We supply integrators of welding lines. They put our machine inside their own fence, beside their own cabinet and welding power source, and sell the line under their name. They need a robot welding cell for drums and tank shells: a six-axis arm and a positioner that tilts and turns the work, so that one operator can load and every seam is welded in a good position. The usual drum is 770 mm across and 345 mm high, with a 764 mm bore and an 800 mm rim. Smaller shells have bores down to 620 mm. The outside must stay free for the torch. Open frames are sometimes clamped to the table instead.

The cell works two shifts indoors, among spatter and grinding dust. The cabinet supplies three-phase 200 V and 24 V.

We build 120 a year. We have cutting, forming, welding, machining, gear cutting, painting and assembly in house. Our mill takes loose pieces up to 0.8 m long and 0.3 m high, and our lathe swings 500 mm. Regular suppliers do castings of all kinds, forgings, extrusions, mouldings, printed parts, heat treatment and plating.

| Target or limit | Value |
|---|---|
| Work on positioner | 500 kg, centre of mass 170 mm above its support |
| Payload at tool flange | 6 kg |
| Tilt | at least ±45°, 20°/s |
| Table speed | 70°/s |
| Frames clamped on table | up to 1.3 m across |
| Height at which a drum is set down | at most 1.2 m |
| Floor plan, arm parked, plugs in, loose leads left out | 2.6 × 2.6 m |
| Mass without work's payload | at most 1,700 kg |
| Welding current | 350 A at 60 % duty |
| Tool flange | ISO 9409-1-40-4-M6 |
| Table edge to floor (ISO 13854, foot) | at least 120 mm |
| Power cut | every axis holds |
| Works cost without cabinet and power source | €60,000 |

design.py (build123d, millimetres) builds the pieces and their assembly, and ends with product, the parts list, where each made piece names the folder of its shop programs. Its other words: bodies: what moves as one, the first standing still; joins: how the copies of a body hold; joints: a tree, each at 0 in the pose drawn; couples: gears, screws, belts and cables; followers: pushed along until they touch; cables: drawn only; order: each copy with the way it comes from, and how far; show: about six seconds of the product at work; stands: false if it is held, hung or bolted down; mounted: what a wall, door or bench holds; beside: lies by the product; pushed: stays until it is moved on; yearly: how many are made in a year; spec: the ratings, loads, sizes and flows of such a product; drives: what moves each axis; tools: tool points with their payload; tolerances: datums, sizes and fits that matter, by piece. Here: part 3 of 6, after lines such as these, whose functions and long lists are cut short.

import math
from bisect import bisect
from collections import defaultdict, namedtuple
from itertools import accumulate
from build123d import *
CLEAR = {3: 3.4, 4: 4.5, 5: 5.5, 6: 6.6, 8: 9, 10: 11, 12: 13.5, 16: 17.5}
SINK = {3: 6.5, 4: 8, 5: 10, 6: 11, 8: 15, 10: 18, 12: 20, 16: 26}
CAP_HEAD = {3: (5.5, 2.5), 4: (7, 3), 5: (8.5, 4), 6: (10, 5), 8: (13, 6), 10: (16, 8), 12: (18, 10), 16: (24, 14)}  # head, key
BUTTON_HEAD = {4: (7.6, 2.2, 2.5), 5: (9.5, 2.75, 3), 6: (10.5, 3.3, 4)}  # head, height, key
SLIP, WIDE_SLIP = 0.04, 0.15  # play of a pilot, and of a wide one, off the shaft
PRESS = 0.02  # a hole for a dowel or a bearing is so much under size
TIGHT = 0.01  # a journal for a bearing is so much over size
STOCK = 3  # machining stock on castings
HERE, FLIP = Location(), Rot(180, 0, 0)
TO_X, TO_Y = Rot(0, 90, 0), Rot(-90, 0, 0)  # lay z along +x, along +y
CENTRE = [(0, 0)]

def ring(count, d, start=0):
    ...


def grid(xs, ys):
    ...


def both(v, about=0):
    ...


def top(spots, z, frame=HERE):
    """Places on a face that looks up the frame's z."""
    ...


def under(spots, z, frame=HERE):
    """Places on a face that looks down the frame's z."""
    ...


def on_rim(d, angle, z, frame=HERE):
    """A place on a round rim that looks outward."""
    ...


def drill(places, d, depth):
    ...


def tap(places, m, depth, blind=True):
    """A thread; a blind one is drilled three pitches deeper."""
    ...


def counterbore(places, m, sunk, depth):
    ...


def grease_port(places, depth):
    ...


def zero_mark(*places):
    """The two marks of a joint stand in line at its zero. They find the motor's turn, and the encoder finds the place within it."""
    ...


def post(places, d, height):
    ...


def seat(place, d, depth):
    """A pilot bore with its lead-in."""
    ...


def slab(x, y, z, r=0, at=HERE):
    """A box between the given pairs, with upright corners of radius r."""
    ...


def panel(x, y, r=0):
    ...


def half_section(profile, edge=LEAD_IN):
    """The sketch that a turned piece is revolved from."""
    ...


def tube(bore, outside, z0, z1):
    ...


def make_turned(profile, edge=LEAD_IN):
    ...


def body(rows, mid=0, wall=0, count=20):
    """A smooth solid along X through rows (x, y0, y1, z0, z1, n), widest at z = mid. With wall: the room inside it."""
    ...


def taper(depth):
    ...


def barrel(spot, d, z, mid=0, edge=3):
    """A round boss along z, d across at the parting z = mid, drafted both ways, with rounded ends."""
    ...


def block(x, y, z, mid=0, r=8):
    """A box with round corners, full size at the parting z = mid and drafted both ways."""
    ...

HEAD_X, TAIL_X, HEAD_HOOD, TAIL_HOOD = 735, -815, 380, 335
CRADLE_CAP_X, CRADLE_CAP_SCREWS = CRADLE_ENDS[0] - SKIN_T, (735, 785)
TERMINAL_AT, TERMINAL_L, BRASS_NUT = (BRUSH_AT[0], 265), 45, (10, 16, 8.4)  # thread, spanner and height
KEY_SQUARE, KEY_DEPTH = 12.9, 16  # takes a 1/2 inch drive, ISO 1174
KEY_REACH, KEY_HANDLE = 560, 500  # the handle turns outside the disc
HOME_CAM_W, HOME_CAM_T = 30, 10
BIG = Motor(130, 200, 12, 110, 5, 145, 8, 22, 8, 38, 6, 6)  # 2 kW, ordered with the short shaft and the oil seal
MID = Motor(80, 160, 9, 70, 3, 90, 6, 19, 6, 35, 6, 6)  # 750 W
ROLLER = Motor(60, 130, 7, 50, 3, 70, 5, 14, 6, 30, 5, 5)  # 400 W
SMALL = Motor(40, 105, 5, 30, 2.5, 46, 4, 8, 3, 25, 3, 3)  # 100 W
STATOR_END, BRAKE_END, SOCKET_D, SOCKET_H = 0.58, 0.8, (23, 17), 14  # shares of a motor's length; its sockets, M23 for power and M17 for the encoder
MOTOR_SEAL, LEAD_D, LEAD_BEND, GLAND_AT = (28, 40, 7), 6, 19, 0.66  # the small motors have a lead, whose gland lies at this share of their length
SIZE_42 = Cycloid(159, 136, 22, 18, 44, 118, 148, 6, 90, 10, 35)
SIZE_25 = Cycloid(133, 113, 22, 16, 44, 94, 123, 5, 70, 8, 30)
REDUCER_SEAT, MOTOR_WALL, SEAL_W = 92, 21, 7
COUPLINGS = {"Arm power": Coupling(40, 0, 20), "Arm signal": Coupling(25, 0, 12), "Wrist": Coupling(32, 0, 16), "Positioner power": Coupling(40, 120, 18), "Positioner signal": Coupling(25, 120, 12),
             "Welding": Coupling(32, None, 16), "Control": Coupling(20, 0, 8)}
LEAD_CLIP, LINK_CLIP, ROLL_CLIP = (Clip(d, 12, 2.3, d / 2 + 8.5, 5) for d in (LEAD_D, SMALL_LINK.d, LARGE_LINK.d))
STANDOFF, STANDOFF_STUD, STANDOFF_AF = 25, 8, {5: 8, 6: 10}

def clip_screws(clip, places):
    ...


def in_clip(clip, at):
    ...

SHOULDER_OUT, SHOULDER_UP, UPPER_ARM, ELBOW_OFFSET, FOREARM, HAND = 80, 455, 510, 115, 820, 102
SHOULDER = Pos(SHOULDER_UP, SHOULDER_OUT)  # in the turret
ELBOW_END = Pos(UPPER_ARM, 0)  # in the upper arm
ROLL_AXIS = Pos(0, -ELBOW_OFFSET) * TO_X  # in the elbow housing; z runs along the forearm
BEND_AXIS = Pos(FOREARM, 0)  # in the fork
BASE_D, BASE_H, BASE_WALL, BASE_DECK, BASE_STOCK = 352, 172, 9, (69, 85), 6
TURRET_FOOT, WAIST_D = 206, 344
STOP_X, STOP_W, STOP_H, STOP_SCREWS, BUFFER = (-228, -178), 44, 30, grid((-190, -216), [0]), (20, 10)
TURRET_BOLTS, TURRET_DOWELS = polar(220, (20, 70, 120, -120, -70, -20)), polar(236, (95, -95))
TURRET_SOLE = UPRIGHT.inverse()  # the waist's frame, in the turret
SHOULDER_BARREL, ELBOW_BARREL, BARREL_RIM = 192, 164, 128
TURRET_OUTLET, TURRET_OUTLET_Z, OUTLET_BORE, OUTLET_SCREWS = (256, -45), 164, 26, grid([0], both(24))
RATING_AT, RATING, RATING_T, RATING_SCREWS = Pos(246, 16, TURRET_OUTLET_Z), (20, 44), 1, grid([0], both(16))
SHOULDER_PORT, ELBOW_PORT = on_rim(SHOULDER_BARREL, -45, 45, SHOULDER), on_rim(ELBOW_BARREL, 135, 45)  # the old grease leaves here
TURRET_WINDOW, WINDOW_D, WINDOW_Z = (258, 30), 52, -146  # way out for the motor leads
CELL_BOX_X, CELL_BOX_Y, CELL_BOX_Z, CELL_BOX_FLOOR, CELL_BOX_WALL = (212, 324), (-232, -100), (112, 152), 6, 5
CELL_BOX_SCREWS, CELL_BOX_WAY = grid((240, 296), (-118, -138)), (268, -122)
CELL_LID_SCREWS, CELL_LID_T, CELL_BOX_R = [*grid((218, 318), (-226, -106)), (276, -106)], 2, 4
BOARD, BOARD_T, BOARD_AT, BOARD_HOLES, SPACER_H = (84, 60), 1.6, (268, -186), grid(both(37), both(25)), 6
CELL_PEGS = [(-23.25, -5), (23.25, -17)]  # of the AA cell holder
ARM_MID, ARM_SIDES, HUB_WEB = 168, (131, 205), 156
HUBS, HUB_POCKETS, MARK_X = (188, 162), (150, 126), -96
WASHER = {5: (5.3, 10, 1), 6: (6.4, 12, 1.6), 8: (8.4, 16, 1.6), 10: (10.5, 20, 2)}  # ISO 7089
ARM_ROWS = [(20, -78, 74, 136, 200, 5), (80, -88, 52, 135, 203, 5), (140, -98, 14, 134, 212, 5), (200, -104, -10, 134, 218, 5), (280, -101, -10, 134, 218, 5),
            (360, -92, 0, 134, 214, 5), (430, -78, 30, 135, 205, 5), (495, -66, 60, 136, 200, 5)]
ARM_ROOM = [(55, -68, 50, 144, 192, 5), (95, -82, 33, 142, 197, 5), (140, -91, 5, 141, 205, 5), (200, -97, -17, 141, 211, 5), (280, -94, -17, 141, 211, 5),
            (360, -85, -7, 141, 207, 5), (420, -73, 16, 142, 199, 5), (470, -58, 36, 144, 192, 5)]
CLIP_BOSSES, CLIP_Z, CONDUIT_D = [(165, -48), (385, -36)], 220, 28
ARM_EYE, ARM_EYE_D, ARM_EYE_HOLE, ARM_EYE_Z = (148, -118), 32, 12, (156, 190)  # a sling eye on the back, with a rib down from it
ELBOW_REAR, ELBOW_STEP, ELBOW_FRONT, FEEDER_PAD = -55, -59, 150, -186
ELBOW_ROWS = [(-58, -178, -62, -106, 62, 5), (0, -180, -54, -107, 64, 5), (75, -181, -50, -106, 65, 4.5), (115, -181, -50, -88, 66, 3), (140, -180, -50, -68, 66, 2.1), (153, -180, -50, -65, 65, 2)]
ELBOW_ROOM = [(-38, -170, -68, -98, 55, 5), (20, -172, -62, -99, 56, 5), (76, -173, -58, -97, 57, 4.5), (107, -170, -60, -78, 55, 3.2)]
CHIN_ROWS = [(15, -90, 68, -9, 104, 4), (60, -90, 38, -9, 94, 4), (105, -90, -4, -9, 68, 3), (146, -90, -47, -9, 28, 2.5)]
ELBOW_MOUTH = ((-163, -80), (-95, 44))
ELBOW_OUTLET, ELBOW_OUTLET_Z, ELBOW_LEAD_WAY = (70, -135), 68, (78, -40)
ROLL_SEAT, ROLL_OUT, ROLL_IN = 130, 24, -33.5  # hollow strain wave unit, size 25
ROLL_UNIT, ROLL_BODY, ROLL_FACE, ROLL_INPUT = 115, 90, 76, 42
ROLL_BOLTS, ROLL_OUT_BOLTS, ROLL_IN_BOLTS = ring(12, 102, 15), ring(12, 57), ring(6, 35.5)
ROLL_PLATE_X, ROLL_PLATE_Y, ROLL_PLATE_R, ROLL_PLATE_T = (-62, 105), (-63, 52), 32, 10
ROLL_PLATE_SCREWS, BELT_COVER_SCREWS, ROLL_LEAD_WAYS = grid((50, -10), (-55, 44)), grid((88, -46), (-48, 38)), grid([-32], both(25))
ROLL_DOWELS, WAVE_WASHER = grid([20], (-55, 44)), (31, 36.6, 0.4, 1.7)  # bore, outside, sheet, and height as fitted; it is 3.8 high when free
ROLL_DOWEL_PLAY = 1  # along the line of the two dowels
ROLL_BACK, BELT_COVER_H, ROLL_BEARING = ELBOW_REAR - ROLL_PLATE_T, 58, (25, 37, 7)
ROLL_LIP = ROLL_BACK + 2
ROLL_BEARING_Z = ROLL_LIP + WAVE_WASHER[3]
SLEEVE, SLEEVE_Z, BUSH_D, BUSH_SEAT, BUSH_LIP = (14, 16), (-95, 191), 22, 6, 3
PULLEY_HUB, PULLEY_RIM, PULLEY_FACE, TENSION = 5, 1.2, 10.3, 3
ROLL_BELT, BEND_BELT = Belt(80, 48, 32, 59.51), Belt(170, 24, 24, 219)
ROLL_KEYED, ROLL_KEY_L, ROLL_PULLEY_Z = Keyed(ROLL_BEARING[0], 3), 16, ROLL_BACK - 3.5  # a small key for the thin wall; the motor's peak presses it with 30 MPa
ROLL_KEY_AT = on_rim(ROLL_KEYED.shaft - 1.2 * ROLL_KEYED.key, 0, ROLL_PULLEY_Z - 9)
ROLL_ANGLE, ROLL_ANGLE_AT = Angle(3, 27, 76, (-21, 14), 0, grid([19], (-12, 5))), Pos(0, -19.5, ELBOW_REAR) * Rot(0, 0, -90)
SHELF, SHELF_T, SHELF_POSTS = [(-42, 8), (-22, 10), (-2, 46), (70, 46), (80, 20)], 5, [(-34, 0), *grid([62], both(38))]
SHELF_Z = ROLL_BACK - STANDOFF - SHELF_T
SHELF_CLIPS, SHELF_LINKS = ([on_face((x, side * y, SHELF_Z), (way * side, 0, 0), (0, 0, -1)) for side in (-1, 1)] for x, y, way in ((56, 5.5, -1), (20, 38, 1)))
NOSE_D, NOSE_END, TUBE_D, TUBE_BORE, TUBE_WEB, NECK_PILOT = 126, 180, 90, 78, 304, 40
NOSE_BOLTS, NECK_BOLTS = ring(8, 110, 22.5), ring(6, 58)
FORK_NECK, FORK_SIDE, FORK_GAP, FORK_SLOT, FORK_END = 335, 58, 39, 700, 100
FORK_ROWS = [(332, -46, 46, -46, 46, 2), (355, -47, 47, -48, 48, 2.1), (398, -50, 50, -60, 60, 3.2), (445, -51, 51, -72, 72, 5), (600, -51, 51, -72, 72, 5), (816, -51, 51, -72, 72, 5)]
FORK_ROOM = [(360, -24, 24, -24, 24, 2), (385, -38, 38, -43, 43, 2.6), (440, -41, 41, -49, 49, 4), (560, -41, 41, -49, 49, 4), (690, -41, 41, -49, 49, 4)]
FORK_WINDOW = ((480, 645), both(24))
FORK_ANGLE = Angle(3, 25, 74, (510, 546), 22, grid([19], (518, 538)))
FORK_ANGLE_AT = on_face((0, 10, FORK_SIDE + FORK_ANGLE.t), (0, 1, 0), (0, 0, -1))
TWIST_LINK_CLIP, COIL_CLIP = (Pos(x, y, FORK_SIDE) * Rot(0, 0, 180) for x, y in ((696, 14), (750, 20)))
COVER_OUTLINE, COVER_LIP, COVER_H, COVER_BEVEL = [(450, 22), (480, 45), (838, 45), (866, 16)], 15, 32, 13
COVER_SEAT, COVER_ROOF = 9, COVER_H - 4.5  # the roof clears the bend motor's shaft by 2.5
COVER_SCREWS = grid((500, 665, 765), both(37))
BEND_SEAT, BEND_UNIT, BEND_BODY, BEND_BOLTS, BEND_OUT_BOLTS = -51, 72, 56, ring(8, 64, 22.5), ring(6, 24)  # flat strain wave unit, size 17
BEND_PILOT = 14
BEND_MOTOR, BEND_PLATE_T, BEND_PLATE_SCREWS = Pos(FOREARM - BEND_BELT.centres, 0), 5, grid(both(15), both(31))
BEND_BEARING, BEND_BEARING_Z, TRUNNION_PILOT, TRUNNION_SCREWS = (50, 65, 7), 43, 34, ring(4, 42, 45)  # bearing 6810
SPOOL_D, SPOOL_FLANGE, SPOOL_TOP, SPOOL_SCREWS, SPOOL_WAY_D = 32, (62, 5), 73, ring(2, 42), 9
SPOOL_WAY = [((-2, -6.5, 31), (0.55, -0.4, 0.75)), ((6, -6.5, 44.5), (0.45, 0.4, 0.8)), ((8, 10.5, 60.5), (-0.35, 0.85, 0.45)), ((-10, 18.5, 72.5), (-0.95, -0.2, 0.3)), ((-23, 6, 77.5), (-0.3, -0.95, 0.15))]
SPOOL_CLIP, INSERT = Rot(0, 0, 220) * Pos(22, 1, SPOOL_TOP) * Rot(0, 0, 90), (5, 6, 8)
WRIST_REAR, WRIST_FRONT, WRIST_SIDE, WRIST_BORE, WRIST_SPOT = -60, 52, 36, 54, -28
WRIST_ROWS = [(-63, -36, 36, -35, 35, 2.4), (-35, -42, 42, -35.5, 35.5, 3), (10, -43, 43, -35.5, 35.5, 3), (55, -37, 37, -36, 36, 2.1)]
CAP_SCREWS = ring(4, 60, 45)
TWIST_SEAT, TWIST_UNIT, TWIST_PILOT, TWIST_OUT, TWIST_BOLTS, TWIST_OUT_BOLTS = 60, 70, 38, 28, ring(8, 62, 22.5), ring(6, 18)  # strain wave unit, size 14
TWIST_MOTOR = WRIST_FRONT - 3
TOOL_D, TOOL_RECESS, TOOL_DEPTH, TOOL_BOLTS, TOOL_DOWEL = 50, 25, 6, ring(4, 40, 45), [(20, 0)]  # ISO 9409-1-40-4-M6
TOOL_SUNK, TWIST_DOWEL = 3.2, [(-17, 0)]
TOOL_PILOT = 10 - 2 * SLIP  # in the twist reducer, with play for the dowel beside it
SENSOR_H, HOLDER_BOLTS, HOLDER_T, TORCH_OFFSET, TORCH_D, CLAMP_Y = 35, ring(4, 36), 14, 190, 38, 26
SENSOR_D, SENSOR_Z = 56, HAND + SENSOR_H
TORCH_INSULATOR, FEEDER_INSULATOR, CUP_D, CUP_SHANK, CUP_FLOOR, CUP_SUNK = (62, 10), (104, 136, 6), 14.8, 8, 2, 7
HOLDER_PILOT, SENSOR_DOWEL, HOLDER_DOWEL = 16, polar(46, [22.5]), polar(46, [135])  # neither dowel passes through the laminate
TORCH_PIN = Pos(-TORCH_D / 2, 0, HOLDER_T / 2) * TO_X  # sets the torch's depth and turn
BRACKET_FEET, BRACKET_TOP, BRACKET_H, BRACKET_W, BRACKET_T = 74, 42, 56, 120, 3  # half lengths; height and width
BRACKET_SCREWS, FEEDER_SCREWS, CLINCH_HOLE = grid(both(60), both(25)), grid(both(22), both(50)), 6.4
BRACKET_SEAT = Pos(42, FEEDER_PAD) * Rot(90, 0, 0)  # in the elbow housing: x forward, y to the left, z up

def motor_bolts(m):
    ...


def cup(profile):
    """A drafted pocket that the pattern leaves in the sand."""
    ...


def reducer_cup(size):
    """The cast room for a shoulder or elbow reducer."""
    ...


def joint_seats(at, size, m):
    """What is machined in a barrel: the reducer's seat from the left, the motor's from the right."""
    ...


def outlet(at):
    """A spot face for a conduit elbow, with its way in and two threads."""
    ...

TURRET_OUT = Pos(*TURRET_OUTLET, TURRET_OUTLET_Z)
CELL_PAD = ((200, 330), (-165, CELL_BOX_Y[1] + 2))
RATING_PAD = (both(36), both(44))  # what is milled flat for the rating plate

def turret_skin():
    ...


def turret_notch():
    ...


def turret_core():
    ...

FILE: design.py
def make_turret():
    with BuildPart() as turret:
        add(turret_skin())
        add(turret_core(), mode=Mode.SUBTRACT)
        add(turret_notch(), mode=Mode.SUBTRACT)
        split(bisect_by=Plane.YZ.offset(TURRET_FOOT), keep=Keep.TOP)
        joint_seats(SHOULDER, SIZE_42, BIG)
        add(slab(*CELL_PAD, (CELL_BOX_Z[0], BARREL_RIM + 20)), mode=Mode.SUBTRACT)
        tap(top(CELL_BOX_SCREWS, CELL_BOX_Z[0]), 5, 12, blind=False)
        drill(top([CELL_BOX_WAY], CELL_BOX_Z[0]), 14, 12)
        outlet(TURRET_OUT)
        add(slab(*RATING_PAD, (0, 10), at=RATING_AT), mode=Mode.SUBTRACT)
        tap(top(RATING_SCREWS, 0, RATING_AT), 4, 9)
        grease_port([SHOULDER_PORT], 38)
        zero_mark(on_rim(SHOULDER_BARREL - 2 * taper(BARREL_RIM), 90, BARREL_RIM - 8, SHOULDER))
        drill(under([TURRET_WINDOW], WINDOW_Z - 14), WINDOW_D + 20, 14)
        drill(under([TURRET_WINDOW], WINDOW_Z), WINDOW_D, 66)
        tap(under(TURRET_BOLTS, TURRET_FOOT, TURRET_SOLE), 10, 20, blind=False)
        drill(under(TURRET_DOWELS, TURRET_FOOT, TURRET_SOLE), 10, 20)
    return turret.part


def make_rating_plate():  # its lettering is left off
    with BuildPart() as plate:
        extrude(panel(both(RATING[0] / 2), both(RATING[1] / 2), 2), RATING_T)
        drill(top(RATING_SCREWS, RATING_T), CLEAR[4], RATING_T)
    return plate.part


def cell_box_room():
    with BuildSketch() as room:
        add(panel((CELL_BOX_X[0] + CELL_BOX_WALL, CELL_BOX_X[1] - CELL_BOX_WALL), (CELL_BOX_Y[0] + CELL_BOX_WALL, CELL_BOX_Y[1] - 2 * CELL_BOX_WALL - 1), 19))
    return room.sketch


BOARD_SEAT = Pos(*BOARD_AT, CELL_BOX_Z[0] + CELL_BOX_FLOOR)


def make_battery_box():
    with BuildPart() as box:
        add(slab(CELL_BOX_X, CELL_BOX_Y, CELL_BOX_Z, CELL_BOX_R))
        extrude(Pos(0, 0, CELL_BOX_Z[0] + CELL_BOX_FLOOR) * cell_box_room(), 40, mode=Mode.SUBTRACT)
        drill(under(CELL_BOX_SCREWS, CELL_BOX_Z[0]), CLEAR[5], CELL_BOX_FLOOR)
        drill(under([CELL_BOX_WAY], CELL_BOX_Z[0]), 14, CELL_BOX_FLOOR)
        tap(top(BOARD_HOLES, 0, BOARD_SEAT), 3, CELL_BOX_FLOOR, blind=False)
        tap(top(CELL_LID_SCREWS, CELL_BOX_Z[1]), 4, 10)
    return box.part


def make_battery_lid():
    with BuildPart() as lid:
        extrude(panel(CELL_BOX_X, CELL_BOX_Y, CELL_BOX_R), CELL_LID_T)
        drill(top(CELL_LID_SCREWS, CELL_LID_T), CLEAR[4], CELL_LID_T)
    return lid.part


def make_battery_board():  # keeps the encoders' turn counts while the power is off
    with BuildPart() as board:
        extrude(panel(both(BOARD[0] / 2), both(BOARD[1] / 2)), BOARD_T)
        drill(top(BOARD_HOLES, BOARD_T), 3.2, BOARD_T)
        drill(top(CELL_PEGS, BOARD_T), 2.6, BOARD_T)
    return board.part


# ================================================================ arm: upper arm and elbow
HUB_ENDS = [(HERE, SIZE_42, HUBS[0], HUB_POCKETS[0]), (ELBOW_END, SIZE_25, HUBS[1], HUB_POCKETS[1])]

HUB_MARKS = [on_rim(d - 2 * taper(ARM_MID - ARM_SIDES[0]), angle, ARM_SIDES[0] + 8, at) for (at, size, d, pocket), angle in zip(HUB_ENDS, (90, -90))]
OUTPUT_Z = REDUCER_SEAT + SIZE_42.height
GREASE_ROOM, GREASE_FILLERS = OUTPUT_Z + 6, top(grid((0, UPPER_ARM), [0]), HUB_WEB + 2)


def upper_arm_skin():
    with BuildPart() as skin:
        add(body(ARM_ROWS, ARM_MID))
        for at, size, d, pocket in HUB_ENDS:
            add(at * barrel((0, 0), d, (ARM_SIDES[0] - STOCK, ARM_SIDES[1] + 1), ARM_MID, 5))
        add(block((MARK_X - STOCK, -80), both(16), both(20, ARM_MID), ARM_MID, 3))  # flat pad on the shoulder end
        add([barrel(spot, 28, (ARM_MID - 10, CLIP_Z + STOCK), ARM_MID, 2) for spot in CLIP_BOSSES])
        add(barrel(ARM_EYE, ARM_EYE_D, ARM_EYE_Z, ARM_MID))
        add(Pos(*ARM_EYE) * Rot(0, 0, -28) * block((-88, 0), (-14, 20), (ARM_EYE_Z[0] + 4, ARM_EYE_Z[1] - 10), ARM_MID, 4))
        add([at * cup([(40, ARM_SIDES[0] - 5), (28, GREASE_ROOM)]) for at, *_ in HUB_ENDS], mode=Mode.SUBTRACT)  # room for grease
    return skin.part


def upper_arm_prints():
    return [at * barrel((0, 0), pocket, (HUB_WEB + 2, ARM_SIDES[1] + 35), ARM_MID + 25, 6) for at, size, d, pocket in HUB_ENDS]


def upper_arm_core():
    with BuildPart() as core:
        add(body(ARM_ROOM, ARM_MID))
        for at, size, d, pocket in HUB_ENDS:
            add(at * cup([(d + 10, ARM_SIDES[0]), (pocket + 6, HUB_WEB + 4)]), mode=Mode.SUBTRACT)
        add(upper_arm_prints())
    return core.part


def make_upper_arm():
    with BuildPart() as arm:
        add(upper_arm_skin())
        add(upper_arm_core(), mode=Mode.SUBTRACT)
        split(bisect_by=Plane.XY.offset(ARM_SIDES[0]), keep=Keep.TOP)
        split(bisect_by=Plane.XY.offset(CLIP_Z), keep=Keep.BOTTOM)
        split(bisect_by=Plane.YZ.offset(MARK_X), keep=Keep.TOP)
        for at, size, d, pocket in HUB_ENDS:
            seat(at * Pos(0, 0, ARM_SIDES[0]) * FLIP, size.out, OUTPUT_Z - ARM_SIDES[0])
            drill(top(ring(9, size.out_circle), HUB_WEB + 5, at), WASHER[size.out_screw][1] + 2, 5)  # washers spread the screws' force on the aluminium
            drill(top(ring(9, size.out_circle), HUB_WEB, at), CLEAR[size.out_screw], HUB_WEB - OUTPUT_Z)
        tap(top(CLIP_BOSSES, CLIP_Z), 6, 20, blind=False)
        drill(top([ARM_EYE], ARM_EYE_Z[1]), ARM_EYE_HOLE, ARM_EYE_Z[1] - ARM_EYE_Z[0])
        grease_port(GREASE_FILLERS, HUB_WEB + 2 - GREASE_ROOM)
        zero_mark(*HUB_MARKS)
    return arm.part


ELBOW_OUT = Pos(*ELBOW_OUTLET, ELBOW_OUTLET_Z)
ELBOW_LEAD_HOLE = Pos(ELBOW_LEAD_WAY[0], -51.5, ELBOW_LEAD_WAY[1]) * TO_Y


def elbow_skin():
    with BuildPart() as skin:
        add(body(ELBOW_ROWS))
        add(body(CHIN_ROWS, count=10))
        add(barrel((0, 0), ELBOW_BARREL, (-STOCK - 1, BARREL_RIM + STOCK)))
        add(block((-36, 120), (FEEDER_PAD - STOCK, -160), both(42)))
        add(barrel(ELBOW_OUTLET, 68, (-10, ELBOW_OUTLET_Z + STOCK), edge=2))
        add(reducer_cup(SIZE_25), mode=Mode.SUBTRACT)
    return skin.part


def elbow_prints():
    return [block((ELBOW_REAR - 40, -30), *ELBOW_MOUTH, r=5), ROLL_AXIS * cup([(ROLL_BODY - 6, 90), (ROLL_BODY - 6, ROLL_SEAT + STOCK), (ROLL_UNIT - 4, ROLL_SEAT + STOCK + 2), (ROLL_UNIT - 4, ELBOW_FRONT + 35)])]


def elbow_core():
    with BuildPart() as core:
        add(body(ELBOW_ROOM, count=10))
        add(barrel((0, 0), ELBOW_BARREL - 6, (-STOCK - 6, BARREL_RIM), edge=0), mode=Mode.SUBTRACT)
        add(elbow_prints())
    return core.part


def make_elbow_housing():
    with BuildPart() as housing:
        add(elbow_skin())
        add(elbow_core(), mode=Mode.SUBTRACT)
        split(bisect_by=Plane.YZ.offset(ELBOW_FRONT), keep=Keep.BOTTOM)
        add(slab((ELBOW_REAR - 30, ELBOW_REAR), (-200, ELBOW_STEP), both(140)), mode=Mode.SUBTRACT)
        add(slab(both(200), (FEEDER_PAD - 10, FEEDER_PAD), both(60)), mode=Mode.SUBTRACT)
        joint_seats(HERE, SIZE_25, MID)
        drill(top(CENTRE, ELBOW_FRONT, ROLL_AXIS), ROLL_UNIT + 2, ELBOW_FRONT - ROLL_SEAT)
        drill(top(CENTRE, ROLL_SEAT, ROLL_AXIS), ROLL_BODY, 32)
        tap(top(ROLL_BOLTS, ROLL_SEAT, ROLL_AXIS), 4, 9)
        tap(under(ROLL_PLATE_SCREWS, ELBOW_REAR, ROLL_AXIS), 5, 10)
        drill(under(ROLL_DOWELS, ELBOW_REAR, ROLL_AXIS), 5 - PRESS, 8)
        tap(top(BRACKET_SCREWS, 0, BRACKET_SEAT), 6, 24, blind=False)
        outlet(ELBOW_OUT)
        drill([ELBOW_LEAD_HOLE * Pos(0, 0, 5)], 26, 5)
        drill([ELBOW_LEAD_HOLE], 20, 12)  # for the elbow motor's leads
        grease_port([ELBOW_PORT], 34)
        zero_mark(on_rim(ELBOW_BARREL - 2 * taper(BARREL_RIM), 180, BARREL_RIM - 8), on_rim(NOSE_D + 6, 180, ELBOW_FRONT - 6, ROLL_AXIS))
    return housing.part


ROLL_MOTOR = Pos(ROLL_BELT.centres, 0, ELBOW_REAR) * FLIP
ROLL_FLANGE_Z = ROLL_SEAT + ROLL_IN
ROLL_SHAFT_END, ROLL_SHOULDER = SLEEVE_Z[0] + BUSH_SEAT + 1, ROLL_BEARING_Z + ROLL_BEARING[2]
ROLL_SHAFT = [(19, ROLL_SHAFT_END), (ROLL_BEARING[0] - 2 * TIGHT, ROLL_SHAFT_END), (ROLL_BEARING[0] - 2 * TIGHT, ROLL_BACK - 1), (ROLL_BEARING[0] + TIGHT, ROLL_BACK + 1),
              (ROLL_BEARING[0] + TIGHT, ROLL_SHOULDER), (28, ROLL_SHOULDER), (28, ROLL_FLANGE_Z - 6), (48, ROLL_FLANGE_Z - 6), (48, ROLL_FLANGE_Z + 3), (ROLL_INPUT, ROLL_FLANGE_Z + 3), (ROLL_INPUT, ROLL_FLANGE_Z), (19, ROLL_FLANGE_Z)]


def slots(spots, width):
    """Slots along x that let a motor move to tension its belt."""
    with BuildSketch() as sketch:
        with Locations(*spots):
            SlotCenterToCenter(TENSION, width)
    return sketch.sketch


def roll_plate_slots():
    return [slots([(ROLL_BELT.centres, 0)], ROLLER.pilot + 0.2), slots([(ROLL_BELT.centres + x, y) for x, y in motor_bolts(ROLLER)], CLEAR[5])]


def roll_dowel_slot():
    """The second dowel only stops the plate from turning."""
    with BuildSketch() as sketch:
        with Locations(ROLL_DOWELS[1]):
            SlotCenterToCenter(ROLL_DOWEL_PLAY, 5, rotation=90)
    return sketch.sketch


def make_roll_plate():
    with BuildPart() as plate:
        add(slab(ROLL_PLATE_X, ROLL_PLATE_Y, (ROLL_BACK, ELBOW_REAR), ROLL_PLATE_R))
        seat(Pos(0, 0, ELBOW_REAR), ROLL_BEARING[1], ELBOW_REAR - ROLL_LIP)  # the outer ring slides in it, on a wave washer
        drill(top(CENTRE, ELBOW_REAR), WAVE_WASHER[0], ROLL_PLATE_T)
        drill(top(ROLL_DOWELS[:1], ELBOW_REAR), 5, ROLL_PLATE_T)
        for sketch in (roll_dowel_slot(), *roll_plate_slots()):
            extrude(Pos(0, 0, ROLL_BACK) * sketch, ROLL_PLATE_T, mode=Mode.SUBTRACT)
        drill(top(ROLL_LEAD_WAYS, ELBOW_REAR), 14, ROLL_PLATE_T)
        tap(top(SHELF_POSTS, ELBOW_REAR) + top(ROLL_ANGLE.holes, 0, ROLL_ANGLE_AT), 5, ROLL_PLATE_T, blind=False)
        counterbore(under(ROLL_PLATE_SCREWS, ROLL_BACK), 5, 5.5, ROLL_PLATE_T)
        tap(under(BELT_COVER_SCREWS, ROLL_BACK), 4, ROLL_PLATE_T, blind=False)
    return plate.part


def make_roll_shaft():
    with BuildPart() as shaft:
        revolve(half_section(ROLL_SHAFT), Axis.Z)
        drill(top(ROLL_IN_BOLTS, ROLL_FLANGE_Z), CLEAR[3], 6)
        extrude(ROLL_KEY_AT * key_outline(ROLL_KEYED, ROLL_KEY_L), ROLL_KEYED.key, mode=Mode.SUBTRACT)
    return shaft.part


def make_cable_shelf():
    with BuildPart() as shelf:
        with BuildSketch(Plane.XY.offset(SHELF_Z)) as outline:
            Polygon(*[(x, -y) for x, y in SHELF], *SHELF[::-1], align=None)
            fillet(outline.vertices(), 4)
        extrude(amount=SHELF_T)
        drill(under(CENTRE, SHELF_Z), BUSH_D + 3, SHELF_T)
        drill(under(SHELF_POSTS, SHELF_Z), CLEAR[5], SHELF_T)
        tap(clip_screws(LEAD_CLIP, SHELF_CLIPS) + clip_screws(LINK_CLIP, SHELF_LINKS), 5, SHELF_T, blind=False)
    return shelf.part


def make_belt_cover():
    back, wall = ROLL_BACK - BELT_COVER_H, 3
    with BuildPart() as room:
        add(slab((ROLL_PLATE_X[0] + wall, ROLL_PLATE_X[1] - wall), (ROLL_PLATE_Y[0] + wall, ROLL_PLATE_Y[1] - wall), (back + wall, ROLL_BACK), ROLL_PLATE_R - wall))
        fillet(room.edges().group_by(Axis.Z)[0], 14 - wall)
        drill(top(BELT_COVER_SCREWS, ROLL_BACK), 15, BELT_COVER_H)  # leaves the screw bosses
    with BuildPart() as cover:
        add(slab(ROLL_PLATE_X, ROLL_PLATE_Y, (back, ROLL_BACK), ROLL_PLATE_R))
        fillet(cover.edges().group_by(Axis.Z)[0], 14)
        add(room.part, mode=Mode.SUBTRACT)
        drill(under(BELT_COVER_SCREWS, back), SINK[4] + 0.5, BELT_COVER_H - 8)
        drill(under(BELT_COVER_SCREWS, back), CLEAR[4], BELT_COVER_H)
    return cover.part


# ================================================================ arm: forearm and wrist
ROLL_FACE_Z = ROLL_SEAT + ROLL_OUT
ROLL_FLANGE = [(SLEEVE[1] + 0.1, ROLL_FACE_Z), (ROLL_FACE, ROLL_FACE_Z), (ROLL_FACE, ELBOW_FRONT + 1), (NOSE_D, ELBOW_FRONT + 1), (NOSE_D, NOSE_END), (TUBE_BORE - SLIP, NOSE_END),
               (TUBE_BORE - SLIP, NOSE_END + 4), (SLEEVE[1] + 0.1, NOSE_END + 4)]
FOREARM_TUBE = [(TUBE_BORE, NOSE_END), (NOSE_D, NOSE_END), (NOSE_D, NOSE_END + 15), (TUBE_D + 20, 205), (TUBE_D + 8, 222), (TUBE_D, 245), (TUBE_D, FORK_NECK), (NECK_PILOT - SLIP, FORK_NECK), (NECK_PILOT - SLIP, FORK_NECK + 5),
                (30, FORK_NECK + 5), (30, TUBE_WEB + 1), (30, TUBE_WEB), (TUBE_BORE, TUBE_WEB)]


def make_roll_flange():
    with BuildPart() as flange:
        revolve(half_section(ROLL_FLANGE), Axis.Z)
        counterbore(top(ROLL_OUT_BOLTS, NOSE_END + 4), 4, 17, 30)
        tap(top(NOSE_BOLTS, NOSE_END), 5, 12)
        zero_mark(on_rim(NOSE_D, 180, ELBOW_FRONT + 7))
    return flange.part


def make_cable_sleeve():  # lines the spinning roll shaft
    return make_turned(tube(*SLEEVE, *SLEEVE_Z), 0)


def make_sleeve_bush():  # gives the sleeve a round mouth
    with BuildPart() as bush:
        revolve(half_section([(SLEEVE[1] + 0.2, -BUSH_SEAT), (BUSH_D, -BUSH_SEAT), (BUSH_D, BUSH_LIP), (SLEEVE[0], BUSH_LIP), (SLEEVE[0], 0), (SLEEVE[1] + 0.2, 0)], 0), Axis.Z)
        fillet(bush.edges().group_by(Axis.Z)[-1].sort_by(SortBy.RADIUS)[0], BUSH_LIP - 0.5)
    return bush.part


def make_forearm_tube():
    with BuildPart() as forearm:
        revolve(half_section(FOREARM_TUBE), Axis.Z)
        counterbore(top(NOSE_BOLTS, NOSE_END + 60), 5, 50, 60)
        drill(top(NECK_BOLTS, FORK_NECK), CLEAR[6], FORK_NECK - TUBE_WEB)
    return forearm.part


def fork_skin():
    with BuildPart() as skin:
        add(body(FORK_ROWS))
        add(slab((0, 900), both(90), both(FORK_SIDE + STOCK)), mode=Mode.INTERSECT)
        add(barrel((FOREARM, 0), FORK_END + 4, both(FORK_SIDE + STOCK + 1), edge=0))
    return skin.part


def fork_prints():
    return [block(*FORK_WINDOW, both(FORK_SIDE + 30)), TO_X * cup([(NECK_PILOT - 8, FORK_NECK - 35), (NECK_PILOT - 8, FORK_NECK + 35)])]


def fork_core():
    with BuildPart() as core:
        add(body(FORK_ROOM, count=14))
        add(fork_prints())
    return core.part


def fork_slot():
    return block((FORK_SLOT, FOREARM + 85), both(80), both(FORK_GAP))


def make_fork():
    with BuildPart() as fork:
        add(fork_skin())
        add(fork_core(), mode=Mode.SUBTRACT)
        add(fork_slot(), mode=Mode.SUBTRACT)
        add(slab((FORK_NECK, 900), both(90), both(FORK_SIDE)), mode=Mode.INTERSECT)
        seat(TO_X * Pos(0, 0, FORK_NECK) * FLIP, NECK_PILOT, 6)
        tap(under(NECK_BOLTS, FORK_NECK, TO_X), 6, 16)
        drill(under(CENTRE, -FORK_SIDE, BEND_AXIS), BEND_UNIT + 1, FORK_SIDE + BEND_SEAT)
        drill(under(CENTRE, -FORK_SIDE, BEND_AXIS), BEND_BODY, FORK_SIDE)
        tap(under(BEND_BOLTS, BEND_SEAT, BEND_AXIS), 3, 14, blind=False)
        seat(BEND_AXIS * Pos(0, 0, FORK_SIDE), BEND_BEARING[1] - PRESS, FORK_SIDE - BEND_BEARING_Z)
        drill(top(CENTRE, FORK_SIDE, BEND_AXIS), BEND_BEARING[1] - 4, FORK_SIDE)
        tap(under(BEND_PLATE_SCREWS, -FORK_SIDE, BEND_MOTOR), 4, 7)
        tap(top(COVER_SCREWS, FORK_SIDE) + under(COVER_SCREWS, -FORK_SIDE), 4, 9)
        tap(under(FORK_ANGLE.holes, FORK_ANGLE.t, FORK_ANGLE_AT), 5, 16, blind=False)
        tap(clip_screws(LINK_CLIP, [TWIST_LINK_CLIP]) + clip_screws(LEAD_CLIP, [COIL_CLIP]), 5, 12)
        zero_mark(on_rim(FORK_END + 2, 90, FORK_GAP + 5, BEND_AXIS))
    return fork.part


def cover_body(levels):
    """The cover's eight-sided outline, set in by so much at each height."""
    with BuildSketch() as outline:
        Polygon(*[(x, -y) for x, y in COVER_OUTLINE], *COVER_OUTLINE[::-1], align=None)
    rim = outline.sketch.face().outer_wire()
    with BuildPart() as part:
        loft([Pos(0, 0, z) * Face(rim.offset_2d(-inset, Kind.INTERSECTION) if inset else rim) for z, inset in levels], ruled=True)
    return part.part


def cover_skin():
    return cover_body([(-BASE_STOCK, 0.2), (0, 0), (COVER_LIP, 0.4), (COVER_H, COVER_BEVEL)])


def cover_core():
    with BuildPart() as room:
        add(cover_body([(-BASE_STOCK, 6.8), (COVER_LIP - 1, 7.2), (COVER_ROOF, COVER_BEVEL + 2.5)]))
        add([barrel(spot, 15, (-12, COVER_H), COVER_H - 1, 0) for spot in COVER_SCREWS], mode=Mode.SUBTRACT)  # screw bosses
    return room.part


def make_wrist_cover():
    with BuildPart() as cover:
        add(cover_skin())
        add(cover_core(), mode=Mode.SUBTRACT)
        split(bisect_by=Plane.XY, keep=Keep.TOP)
        counterbore(top(COVER_SCREWS, COVER_H), 4, COVER_H - COVER_SEAT, COVER_H)
    return cover.part


def make_bend_plate():
    with BuildPart() as plate:
        extrude(panel(both(27), both(36), 5), BEND_PLATE_T)
        extrude(slots(BEND_PLATE_SCREWS, CLEAR[4]), BEND_PLATE_T, mode=Mode.SUBTRACT)
        drill(top(CENTRE, BEND_PLATE_T), SMALL.pilot, BEND_PLATE_T)
        tap(top(motor_bolts(SMALL), BEND_PLATE_T), 4, BEND_PLATE_T, blind=False)
    return plate.part


def wrist_skin():
    with BuildPart() as skin:
        add(body(WRIST_ROWS, count=10))
        add(barrel((0, 0), 62, both(WRIST_SIDE + STOCK), edge=0))
    return skin.part


def wrist_core():
    return TO_X * cup([(WRIST_BORE - 6, WRIST_REAR - 30), (WRIST_BORE - 6, WRIST_FRONT + 30)])


def make_wrist_body():
    with BuildPart() as wrist:
        add(wrist_skin())
        add(slab((WRIST_REAR, WRIST_FRONT), both(60), both(WRIST_SIDE)), mode=Mode.INTERSECT)
        seat(TO_X * Pos(0, 0, WRIST_FRONT), WRIST_BORE, WRIST_FRONT - WRIST_REAR)
        seat(Pos(0, 0, WRIST_SIDE), TRUNNION_PILOT, WRIST_SIDE - WRIST_SPOT)  # also lets the driver in
        drill(under(CENTRE, -WRIST_SIDE), BEND_PILOT, 10)
        drill(under(BEND_OUT_BOLTS, -WRIST_SIDE), CLEAR[4], 10)
        tap(top(TRUNNION_SCREWS, WRIST_SIDE), 3, 7.5)
        tap(top(TWIST_BOLTS, WRIST_FRONT, TO_X), 3, 11)
        tap(under(CAP_SCREWS, WRIST_REAR, TO_X), 3, 8)
        zero_mark(on_rim(80, 90, 20))
    return wrist.part


TRUNNION_TOP = BEND_BEARING_Z + BEND_BEARING[2] + 5
TRUNNION = [(26, WRIST_SIDE - 3), (TRUNNION_PILOT - SLIP, WRIST_SIDE - 3), (TRUNNION_PILOT - SLIP, WRIST_SIDE), (BEND_BEARING[0] + TIGHT, WRIST_SIDE),
            (BEND_BEARING[0] + TIGHT, TRUNNION_TOP - 5), (54, TRUNNION_TOP - 5), (54, TRUNNION_TOP), (26, TRUNNION_TOP)]
WRIST_CAP = [(0, WRIST_REAR - 9), (52, WRIST_REAR - 9), (69, WRIST_REAR - 6), (69, WRIST_REAR), (WRIST_BORE - 0.1, WRIST_REAR), (WRIST_BORE - 0.1, WRIST_REAR + 2), (0, WRIST_REAR + 2)]
TWIST_ADAPTER = [(SMALL.pilot, TWIST_MOTOR), (WRIST_BORE - SLIP, TWIST_MOTOR), (WRIST_BORE - SLIP, WRIST_FRONT), (TWIST_UNIT, WRIST_FRONT), (TWIST_UNIT, TWIST_SEAT), (TWIST_PILOT, TWIST_SEAT),
                 (TWIST_PILOT, TWIST_SEAT - 3.5), (SMALL.pilot, TWIST_SEAT - 3.5)]
TOOL_BACK = TWIST_SEAT + TWIST_OUT
TOOL_FLANGE = [(0, TOOL_BACK - 2), (TOOL_PILOT, TOOL_BACK - 2), (TOOL_PILOT, TOOL_BACK), (TOOL_D - TIGHT, TOOL_BACK), (TOOL_D - TIGHT, HAND), (TOOL_RECESS, HAND), (TOOL_RECESS, HAND - TOOL_DEPTH), (0, HAND - TOOL_DEPTH)]


def make_trunnion():  # hollow for the twist motor's cable
    with BuildPart() as trunnion:
        revolve(half_section(TRUNNION), Axis.Z)
        drill(top(TRUNNION_SCREWS, TRUNNION_TOP), CLEAR[3], TRUNNION_TOP - WRIST_SIDE)
        tap(top(SPOOL_SCREWS, TRUNNION_TOP), 3, 10)
    return trunnion.part


def make_cable_spool():  # the coil cannot wind tighter than this drum, three diameters
    d, deck = SPOOL_FLANGE[0], TRUNNION_TOP + SPOOL_FLANGE[1]
    points, ways = zip(*SPOOL_WAY[1:])
    with BuildPart() as spool:
        revolve(half_section([(0, TRUNNION_TOP), (d, TRUNNION_TOP), (d, deck), (SPOOL_D, deck), (SPOOL_D, SPOOL_TOP), (0, SPOOL_TOP)]), Axis.Z)
        with BuildLine() as way:
            Spline(points, tangents=ways)
        with BuildSketch(Plane(points[0], z_dir=ways[0])):
            Circle(SPOOL_WAY_D / 2)
        sweep(path=way.line, mode=Mode.SUBTRACT)
        drill(under(TRUNNION_SCREWS, TRUNNION_TOP), SINK[3], 3.5)  # the trunnion's screw heads locate it
        counterbore(top(SPOOL_SCREWS, deck), 3, 3, SPOOL_FLANGE[1])
        drill(clip_screws(LEAD_CLIP, [SPOOL_CLIP]), INSERT[1], INSERT[2] + 2)
    return spool.part


def make_wrist_cap():
    with BuildPart() as cap:
        revolve(half_section(WRIST_CAP), Axis.Z)
        counterbore(under(CAP_SCREWS, WRIST_REAR - 9), 3, 5, 9)
    return cap.part


def make_twist_adapter():
    with BuildPart() as adapter:
        revolve(half_section(TWIST_ADAPTER), Axis.Z)
        drill(top(TWIST_BOLTS, TWIST_SEAT), CLEAR[3], TWIST_SEAT - WRIST_FRONT)
        tap(top(motor_bolts(SMALL), TWIST_SEAT), 4, TWIST_SEAT - TWIST_MOTOR, blind=False)
        zero_mark(on_rim(TWIST_UNIT, 90, TWIST_SEAT - 4))
    return adapter.part


def make_tool_flange():
    with BuildPart() as flange:
        revolve(half_section(TOOL_FLANGE), Axis.Z)
        counterbore(top(TWIST_OUT_BOLTS, HAND - TOOL_DEPTH), 3, TOOL_SUNK, HAND - TOOL_DEPTH - TOOL_BACK)
        tap(top(TOOL_BOLTS, HAND), 6, HAND - TOOL_BACK, blind=False)
        drill(top(TOOL_DOWEL, HAND), 6, HAND - TOOL_BACK)
        drill(top(TWIST_DOWEL, HAND), 4 - PRESS, HAND - TOOL_BACK)
        zero_mark(on_rim(TOOL_D, 90, TOOL_BACK + 4))
    return flange.part


# ================================================================ welding gear
CLAMP_GAP, CLAMP_BACK, CLAMP_W = 0.5, 27, 33
CLAMP_HOLES = [Pos(TORCH_OFFSET, y, HOLDER_T / 2) * TO_X for y in both(CLAMP_Y)]


def holder_outline():
    with BuildSketch() as sketch:
        Circle(SENSOR_D / 2)
        add(panel((0, TORCH_OFFSET - CLAMP_BACK), both(11)))
        add(panel((TORCH_OFFSET - CLAMP_BACK - 4, TORCH_OFFSET - CLAMP_GAP), both(CLAMP_W), 3))
        fillet([v for v in sketch.vertices() if abs(abs(v.Y) - 11) < 0.01], 9)
        with Locations((TORCH_OFFSET, 0)):
            Circle(TORCH_D / 2, mode=Mode.SUBTRACT)
    return sketch.sketch


def make_torch_holder():
    with BuildPart() as holder:
        extrude(holder_outline(), HOLDER_T)
        drill(top(HOLDER_BOLTS, HOLDER_T), SINK[8], CUP_SUNK)
        drill(top(HOLDER_BOLTS, HOLDER_T), CUP_SHANK + 0.5, HOLDER_T)
        drill(top(CENTRE, HOLDER_T), HOLDER_PILOT, HOLDER_T)
        drill(top(HOLDER_DOWEL, HOLDER_T), 4 - PRESS, HOLDER_T)
        drill([Pos(TORCH_OFFSET, 0) * TORCH_PIN * Pos(0, 0, 1)], 5 - PRESS, 11)
        tap([at * Pos(0, 0, -CLAMP_GAP) for at in CLAMP_HOLES], 5, 16)
    return holder.part


TORCH_SPACER = [(0, 5.5), (HOLDER_PILOT, 5.5), (HOLDER_PILOT, 0), (TORCH_INSULATOR[0], 0), TORCH_INSULATOR, (HOLDER_PILOT - SLIP, TORCH_INSULATOR[1]), (HOLDER_PILOT - SLIP, TORCH_INSULATOR[1] + 5),
                (0, TORCH_INSULATOR[1] + 5)]
INSULATING_CUP = [(CLEAR[5], -8.5), (CUP_SHANK, -8.5), (CUP_SHANK, 0), (CUP_D, 0), (CUP_D, 9), (SINK[6], 9), (SINK[6], CUP_FLOOR), (CLEAR[5], CUP_FLOOR)]


def make_torch_insulator():
    t = TORCH_INSULATOR[1]
    with BuildPart() as flange:
        revolve(half_section(TORCH_SPACER), Axis.Z)
        drill(top(HOLDER_BOLTS, t), CUP_SHANK + 0.5, t)
        drill(under(SENSOR_DOWEL, 0), 4 - PRESS, 7)
        drill(top(HOLDER_DOWEL, t), 4, 7)
    return flange.part


def make_insulating_cup():
    return make_turned(INSULATING_CUP, 0)


def make_feeder_insulator():
    length, width, t = FEEDER_INSULATOR
    with BuildPart() as plate:
        extrude(panel(both(length / 2), both(width / 2), 6), t)
        drill(top(FEEDER_SCREWS, t), CUP_SHANK + 0.5, t)
    return plate.part


def clamp_outline():
    with BuildSketch() as sketch:
        add(panel((TORCH_OFFSET + CLAMP_GAP, TORCH_OFFSET + CLAMP_BACK), both(CLAMP_W), 3))
        with Locations((TORCH_OFFSET, 0)):
            Circle(TORCH_D / 2, mode=Mode.SUBTRACT)
    return sketch.sketch


def make_torch_clamp():
    with BuildPart() as clamp:
        extrude(clamp_outline(), HOLDER_T)
        drill([at * Pos(0, 0, CLAMP_BACK) for at in CLAMP_HOLES], CLEAR[5], CLAMP_BACK)
    return clamp.part


def make_feeder_bracket():
    t, low, high, web = BRACKET_T, BRACKET_T / 2, BRACKET_H - BRACKET_T / 2, BRACKET_TOP - BRACKET_T / 2
    with BuildPart() as bracket:
        with BuildSketch(Plane.XZ):
            with BuildLine():
                FilletPolyline((-BRACKET_FEET, low), (-web, low), (-web, high), (web, high), (web, low), (BRACKET_FEET, low), radius=1.5 * t)
            trace(line_width=t)
        extrude(amount=BRACKET_W / 2, both=True)
        drill(top(BRACKET_SCREWS, t), CLEAR[6], t)
        drill(top(FEEDER_SCREWS, BRACKET_H), CLINCH_HOLE, t)
    return bracket.part


# ================================================================ bought: fasteners and fittings
def hexagon(af, z0, z1):
    with BuildPart() as prism:
        with BuildSketch(Plane.XY.offset(z0)):
            RegularPolygon(af / 2, 6, major_radius=False)
        extrude(amount=z1 - z0)
    return prism.part


def make_cap_screw(m, length):
    head, key = CAP_HEAD[m]
    with BuildPart() as screw:
        revolve(half_section([(0, -length), (m, -length), (m, 0), (head, 0), (head, m), (0, m)], 0), Axis.Z)
        add(hexagon(key, 0.45 * m, m), mode=Mode.SUBTRACT)
    return screw.part


def make_button_screw(m, length):
    head, high, key = BUTTON_HEAD[m]
    with BuildPart() as screw:
        revolve(half_section([(0, -length), (m, -length), (m, 0), (head, 0), (head, 0.15 * high), (0.9 * head, 0.4 * high), (0.42 * head, high), (0, high)], 0), Axis.Z)
        add(hexagon(key, 0.4 * high, high), mode=Mode.SUBTRACT)
    return screw.part


def make_set_screw(m, length):
    with BuildPart() as screw:
        revolve(half_section(tube(0, m, -length, 0), 0.11 * m), Axis.Z)
        add(hexagon(m / 2, -m / 2, 0), mode=Mode.SUBTRACT)
    return screw.part


def make_nut(thread, af, high):
    with BuildPart() as nut:
        add(hexagon(af, 0, high))
        drill(top(CENTRE, high), thread, high)
    return nut.part


def make_terminal():  # ISO 4017
    with BuildPart() as screw:
        add(hexagon(BRASS_NUT[1], 0, 6.4))
        post([FLIP], BRASS_NUT[0], TERMINAL_L)
    return screw.part


def make_chuck_key():
    with BuildPart() as key:
        add(slab(both(6.35), both(6.35), (0, KEY_DEPTH), 2))
        post(top(CENTRE, KEY_DEPTH), 20, KEY_REACH)
        post([Pos(-KEY_HANDLE / 2, 0, KEY_REACH) * TO_X], 16, KEY_HANDLE)
    return key.part


def make_dowel(d, length):
    return make_turned(tube(0, d, 0, length), d / 10)


def make_sleeve(bore, outside, high):
    return make_turned(tube(bore, outside, 0, high), 0)


def make_clinch_nut():
    return make_turned([(5, -0.9), (CLINCH_HOLE, -0.9), (CLINCH_HOLE, 0), (8.7, 0), (8.7, 2), (5, 2)], 0)


def make_buffer():
    return make_turned([(0, -10), (6, -10), (6, 0), (BUFFER[0], 0), (BUFFER[0], BUFFER[1]), (0, BUFFER[1])])


def make_wave_washer():
    bore, outside, t, high = WAVE_WASHER
    wave = lambda d: Edge.make_spline([(x, y, (high - t) / 2 * (1 + math.cos(math.radians(30 * k)))) for k, (x, y) in enumerate(ring(36, d))], periodic=True)
    with BuildPart() as washer:
        extrude(Face.make_surface_from_curves(wave(bore), wave(outside)), t, dir=(0, 0, 1))
    return washer.part


def make_o_ring(m):
    with BuildPart() as seal:
        Torus(m.pilot / 2 + 1, 1)
    return seal.part


def make_lip_seal(shaft, outside, w, wall=4.5):
    """The air side lies on z = 0."""
    heel = shaft + wall - 1.5
    return make_turned([(heel, 0), (outside - 1, 0), (outside, 0.7), (outside, w), (outside - wall, w), (outside - wall, 2), (shaft + wall, 2), (shaft + wall, w - 0.4), (heel, w - 0.4), (shaft, w - 2)], 0)


def make_grommet(hole, bore, wall):  # its gripping ribs are left off
    return make_turned([(bore, -wall), (hole, -wall), (hole, 0), (hole + 5, 0), (hole + 5, 3), (bore, 3)])


def race(bore, outside):
    return bore + 0.316 * (outside - bore)

def make_inner_ring(bore, outside, w):
    return make_sleeve(bore, race(bore, outside), w)


def make_outer_ring(bore, outside, w):
    shield, rim = race(bore, outside) + 0.1, outside - 0.3 * (outside - bore)
    return make_turned([(shield, 0.3), (rim, 0.3), (rim, 0), (outside, 0), (outside, w), (rim, w), (rim, w - 0.3), (shield, w - 0.3)], 0)


def make_shaft_nut():  # KM16, DIN 981
    with BuildPart() as nut:
        revolve(half_section([(80, 0), (95, 0), (105, 3), (105, 15), (80, 15)], 0), Axis.Z)
        add([slab((49, 55), both(4), (0, 15), at=Rot(0, 0, a)) for a in range(0, 360, 90)], mode=Mode.SUBTRACT)
    return nut.part


def make_eye_bolt():  # DIN 580, M10
    with BuildPart() as bolt:
        revolve(half_section([(0, -17), (10, -17), (10, 0), (25, 0), (25, 4), (18, 8), (0, 8)], 0), Axis.Z)
        with Locations((0, 0, 22.5)):
            Torus(17.5, 5, rotation=(90, 0, 0))
    return bolt.part


CLIP_LOOP, CLIP_T = (0, -26, CONDUIT_D / 2 + 2), 1.8


def make_p_clip():
    loop = Pos(*CLIP_LOOP) * TO_X
    with BuildPart() as clip:
        add(loop * make_turned(tube(CONDUIT_D + 0.4, 2 * CLIP_LOOP[2], *both(7.5)), 0))
        add(slab(both(7.5), (CLIP_LOOP[1], 9), (0, CLIP_T)))
        drill(top(CENTRE, CLIP_T), CLEAR[6], CLIP_T)
    return clip.part


FITTING_T, FITTING_BEND, FITTING_NUT = 5, 22, 24
FITTING_MOUTH = Pos(FITTING_BEND + FITTING_NUT, 0, FITTING_T + FITTING_BEND) * TO_X


def make_conduit_elbow():
    with BuildPart() as elbow:
        with BuildSketch():
            SlotOverall(62, 38, rotation=90)
        extrude(amount=FITTING_T)
        drill(top(CENTRE, FITTING_T), OUTLET_BORE, FITTING_T)
        drill(top(OUTLET_SCREWS, FITTING_T), CLEAR[5], FITTING_T)
        with BuildSketch(Plane.XY.offset(FITTING_T)):
            Circle(17)
            Circle(OUTLET_BORE / 2, mode=Mode.SUBTRACT)
        revolve(axis=Axis((FITTING_BEND, 0, FITTING_T), (0, 1, 0)), revolution_arc=90)
        add(FITTING_MOUTH * make_turned(tube(CONDUIT_D + 0.2, 40, -FITTING_NUT, 0), 1.5))
    return elbow.part


SOCKET_BACK, SOCKET_FLOOR, SOCKET_END, PLUG_NOSE, PLUG_END, WELDING_PIN, WELDING_NOSE = -16, 6, 20, 8, 80, 13, 4


def socket_shell(d, bore):
    return [(0, SOCKET_BACK), (d, SOCKET_BACK), (d, 0), (d + 8, 0), (d + 8, 3), (d, 3), (d, SOCKET_END), (bore, SOCKET_END), (bore, SOCKET_FLOOR), (0, SOCKET_FLOOR)]


def coding(kind, play=0):
    """A wide master key, and a narrow one whose angle is the code."""
    d, key, _ = COUPLINGS[kind]
    return [slab((d / 2 - 5 - play, d / 2 - 2), both(wide / 2 + play), (SOCKET_FLOOR, SOCKET_END), at=Rot(0, 0, a)) for a, wide in ((0, 3), (key + 100, 2))]


def make_panel_socket(kind):
    d = COUPLINGS[kind].thread
    with BuildPart() as socket:
        revolve(half_section(socket_shell(d, d - 6)), Axis.Z)
        add(coding(kind))
    return socket.part


def make_cable_plug(kind):
    d, _, lead = COUPLINGS[kind]
    with BuildPart() as plug:
        revolve(half_section([(0, PLUG_NOSE), (d - 6.4, PLUG_NOSE), (d - 6.4, SOCKET_END), (d, SOCKET_END), (d, PLUG_NOSE), (d + 6, PLUG_NOSE), (d + 6, 30), (d + 2, 30), (d + 2, 62), (lead + 8, 72),
                              (lead + 8, PLUG_END), (0, PLUG_END)]), Axis.Z)
        add(coding(kind, 0.2), mode=Mode.SUBTRACT)
    return plug.part


def make_welding_socket():
    with BuildPart() as socket:
        revolve(half_section(socket_shell(COUPLINGS["Welding"].thread, WELDING_PIN)), Axis.Z)
        drill(top(CENTRE, PLUG_NOSE + WELDING_NOSE), WELDING_PIN + WELDING_NOSE + 1, WELDING_NOSE + 1)
        add(slab(both(WELDING_NOSE / 2 + 0.25), (0, (WELDING_PIN + WELDING_NOSE) / 2 + 0.25), (PLUG_NOSE - 1, SOCKET_END)), mode=Mode.SUBTRACT)
    return socket.part


def make_welding_plug():  # a quarter turn wedges its nose in the socket's groove, which is drawn without its slope
    with BuildPart() as plug:
        revolve(half_section([(0, PLUG_NOSE - 1), (WELDING_PIN, PLUG_NOSE - 1), (WELDING_PIN, SOCKET_END), (38, SOCKET_END), (38, 40), (24, PLUG_END), (0, PLUG_END)]), Axis.Z)
        add(slab((0, (WELDING_PIN + WELDING_NOSE) / 2), both(WELDING_NOSE / 2), (PLUG_NOSE, PLUG_NOSE + WELDING_NOSE)))
    return plug.part


HOSE_ENDS = {"Liner coupling": 22, "Gas coupling": 16}


def make_hose_end(kind):
    d = HOSE_ENDS[kind]
    return make_turned([(0, 25), (d / 2, 25), (d / 2, 42), (d, 42), (d, PLUG_END - 8), (12, PLUG_END), (0, PLUG_END)])


PLUG_MOUTH = Pos(34, 0, 27) * TO_X


def make_motor_plug(d):
    with BuildPart() as plug:
        revolve(half_section([(d, 4), (d + 5, 4), (d + 5, 16), (d + 1, 16), (d + 1, 39), (0, 39), (0, SOCKET_H), (d, SOCKET_H)]), Axis.Z)
        add(PLUG_MOUTH * make_turned([(0, -34), (d - 3, -34), (d - 3, -8), (d - 8, 0), (0, 0)], 0))
    return plug.part


def make_lead_plug(d, length):  # it meets its socket on z = 0
    return make_turned([(0, -length), (9, -length), (d, 5 - length), (d, 0), (d - 3.1, 0), (d - 3.1, 7), (0, 7)])


def make_lead_socket(d, length):
    return make_turned([(0, 7), (d - 3, 7), (d - 3, 0), (d, 0), (d, length - 5), (9, length), (0, length)])


def make_cable_clip(clip):  # band and lining are drawn as one
    loop, ends = in_clip(clip, HERE) * TO_X, both(clip.wide / 2)
    with BuildPart() as band:
        add(loop * make_turned(tube(clip.d, clip.d + 2 * clip.wall, *ends), 0))
        add(slab(ends, (0, clip.reach + clip.wide / 2), (0, CLIP_T)))
        drill(top([(0, clip.reach)], CLIP_T), clip.screw + 0.4, CLIP_T)
    return band.part


def make_standoff(m):
    with BuildPart() as standoff:
        add(hexagon(STANDOFF_AF[m], 0, STANDOFF))
        post([FLIP], m, STANDOFF_STUD)
        drill(top(CENTRE, STANDOFF), m, STANDOFF / 2)
    return standoff.part


def key_outline(m, length):  # DIN 6885 A
    with BuildSketch() as outline:
        SlotOverall(length, m.key)
    return outline.sketch


def make_roll_key():
    with BuildPart() as key:
        extrude(key_outline(ROLL_KEYED, ROLL_KEY_L), ROLL_KEYED.key)
    return key.part


SWITCH_Z = (TAIL_X - CRADLE_CAP_X + HOME_CAM_T + 4, 44)  # from the upright's inner face; it stands 4 off the cam


def make_home_switch():
    return make_turned(tube(0, 12, *SWITCH_Z))


Lug = namedtuple("Lug", "hole width t barrel length")
CABLE_LUG, BRUSH_LUG, EARTH_LUG = Lug(10.5, 24, 4.5, 16.5, 55), Lug(10.5, 19, 4, 12.5, 42), Lug(6.4, 13, 2.5, 8.5, 36)  # DIN 46235, 70, 35 and 16 mm2


def lug_mouth(lug):
    return Pos(lug.length, 0, lug.barrel / 2) * TO_X


def make_lug(lug):
    with BuildPart() as part:
        add(slab((-0.55 * lug.width, 0.55 * lug.length), both(lug.width / 2), (0, lug.t), lug.width / 3))
        add(lug_mouth(lug) * make_turned(tube(0, lug.barrel, -0.55 * lug.length, 0)))
        drill(top(CENTRE, lug.t), lug.hole, lug.t)
    return part.part


# ================================================================ bought: servo motors
def motor_outline(m, notched):
    corner, room = m.circle / 2 / math.sqrt(2), CAP_HEAD[m.screw][0] / 2 + 1.5
    with BuildSketch() as outline:
        Rectangle(m.frame, m.frame)
        Circle(m.circle / 2 + 0.9 * m.screw, mode=Mode.INTERSECT)
        if notched:
            add([Rot(0, 0, a) * panel((corner - room, m.frame), (corner - room, m.frame), room) for a in range(0, 360, 90)], mode=Mode.SUBTRACT)
    return outline.sketch


def motor_sockets(m):
    """Power and brake, then the encoder."""
    return [Pos(m.frame / 2, 0, -m.length * (a + b) / 2) * TO_X for a, b in ((STATOR_END, BRAKE_END), (BRAKE_END, 1))]


def motor_lead(m):
    """The lead leaves its gland along the case, toward the flange."""
    return Pos(m.frame / 2 + LEAD_D / 2 + 0.2, 0, -GLAND_AT * m.length)


def rotor_section(m, play=0):
    core, rear = 0.5 * m.frame + 10 * play, -STATOR_END * m.length + 5
    return [(0, -0.9 * m.length - play), (m.shaft + play, -0.9 * m.length - play), (m.shaft + play, rear - play), (core, rear - play), (core, play - m.flange - 5),
            (m.shaft + 6 + play, play - m.flange - 5), (m.shaft + 6 + play, m.shoulder), (0, m.shoulder)]


def make_stator(m):
    with BuildPart() as stator:
        extrude(motor_outline(m, False), m.flange, dir=(0, 0, -1))
        extrude(motor_outline(m, True), STATOR_END * m.length, dir=(0, 0, -1))
        post([HERE], m.pilot - SLIP, m.spigot)
        drill(top(motor_bolts(m), 0), m.screw if m is ROLLER else CLEAR[m.screw], m.flange)
        revolve(half_section(rotor_section(m, 0.1), 0), Axis.Z, mode=Mode.SUBTRACT)
        if m is BIG:
            drill(top(CENTRE, m.spigot), *MOTOR_SEAL[1:])
    return stator.part


def motor_end(m, start, end, socket):
    with BuildPart() as part:
        extrude(Pos(0, 0, -start * m.length) * motor_outline(m, True), (end - start) * m.length, dir=(0, 0, -1))
        chamfer(part.edges().group_by(Axis.Z)[0], m.frame / 40 if end == 1 else 0.5)
        revolve(half_section(rotor_section(m, 0.1), 0), Axis.Z, mode=Mode.SUBTRACT)
        if m in (BIG, MID):
            post([motor_sockets(m)[socket]], SOCKET_D[socket], SOCKET_H)
        elif end < 1:
            post([motor_lead(m) * FLIP], LEAD_D + 1, 12)
    return part.part


def make_brake(m):
    return motor_end(m, STATOR_END, BRAKE_END, 0)


def make_encoder(m):
    return motor_end(m, BRAKE_END, 1, 1)


def make_motor_seal():
    with BuildPart() as seal:
        add(Pos(0, 0, BIG.spigot - MOTOR_SEAL[2]) * make_lip_seal(*MOTOR_SEAL))
    return seal.part


def parallel_key(m, z):
    return slab((0, m.shaft / 2 + 0.4 * m.key), both(m.key / 2 - 0.02), z)


def make_rotor(m):
    with BuildPart() as rotor:
        revolve(half_section(rotor_section(m), 0), Axis.Z)
        revolve(half_section(tube(0, m.shaft, 0, m.reach)), Axis.Z)
        add(parallel_key(m, (m.shoulder + 2, m.reach - 2)))
        drill(top(CENTRE, m.reach), m.draw, 3 * m.draw)
    return rotor.part
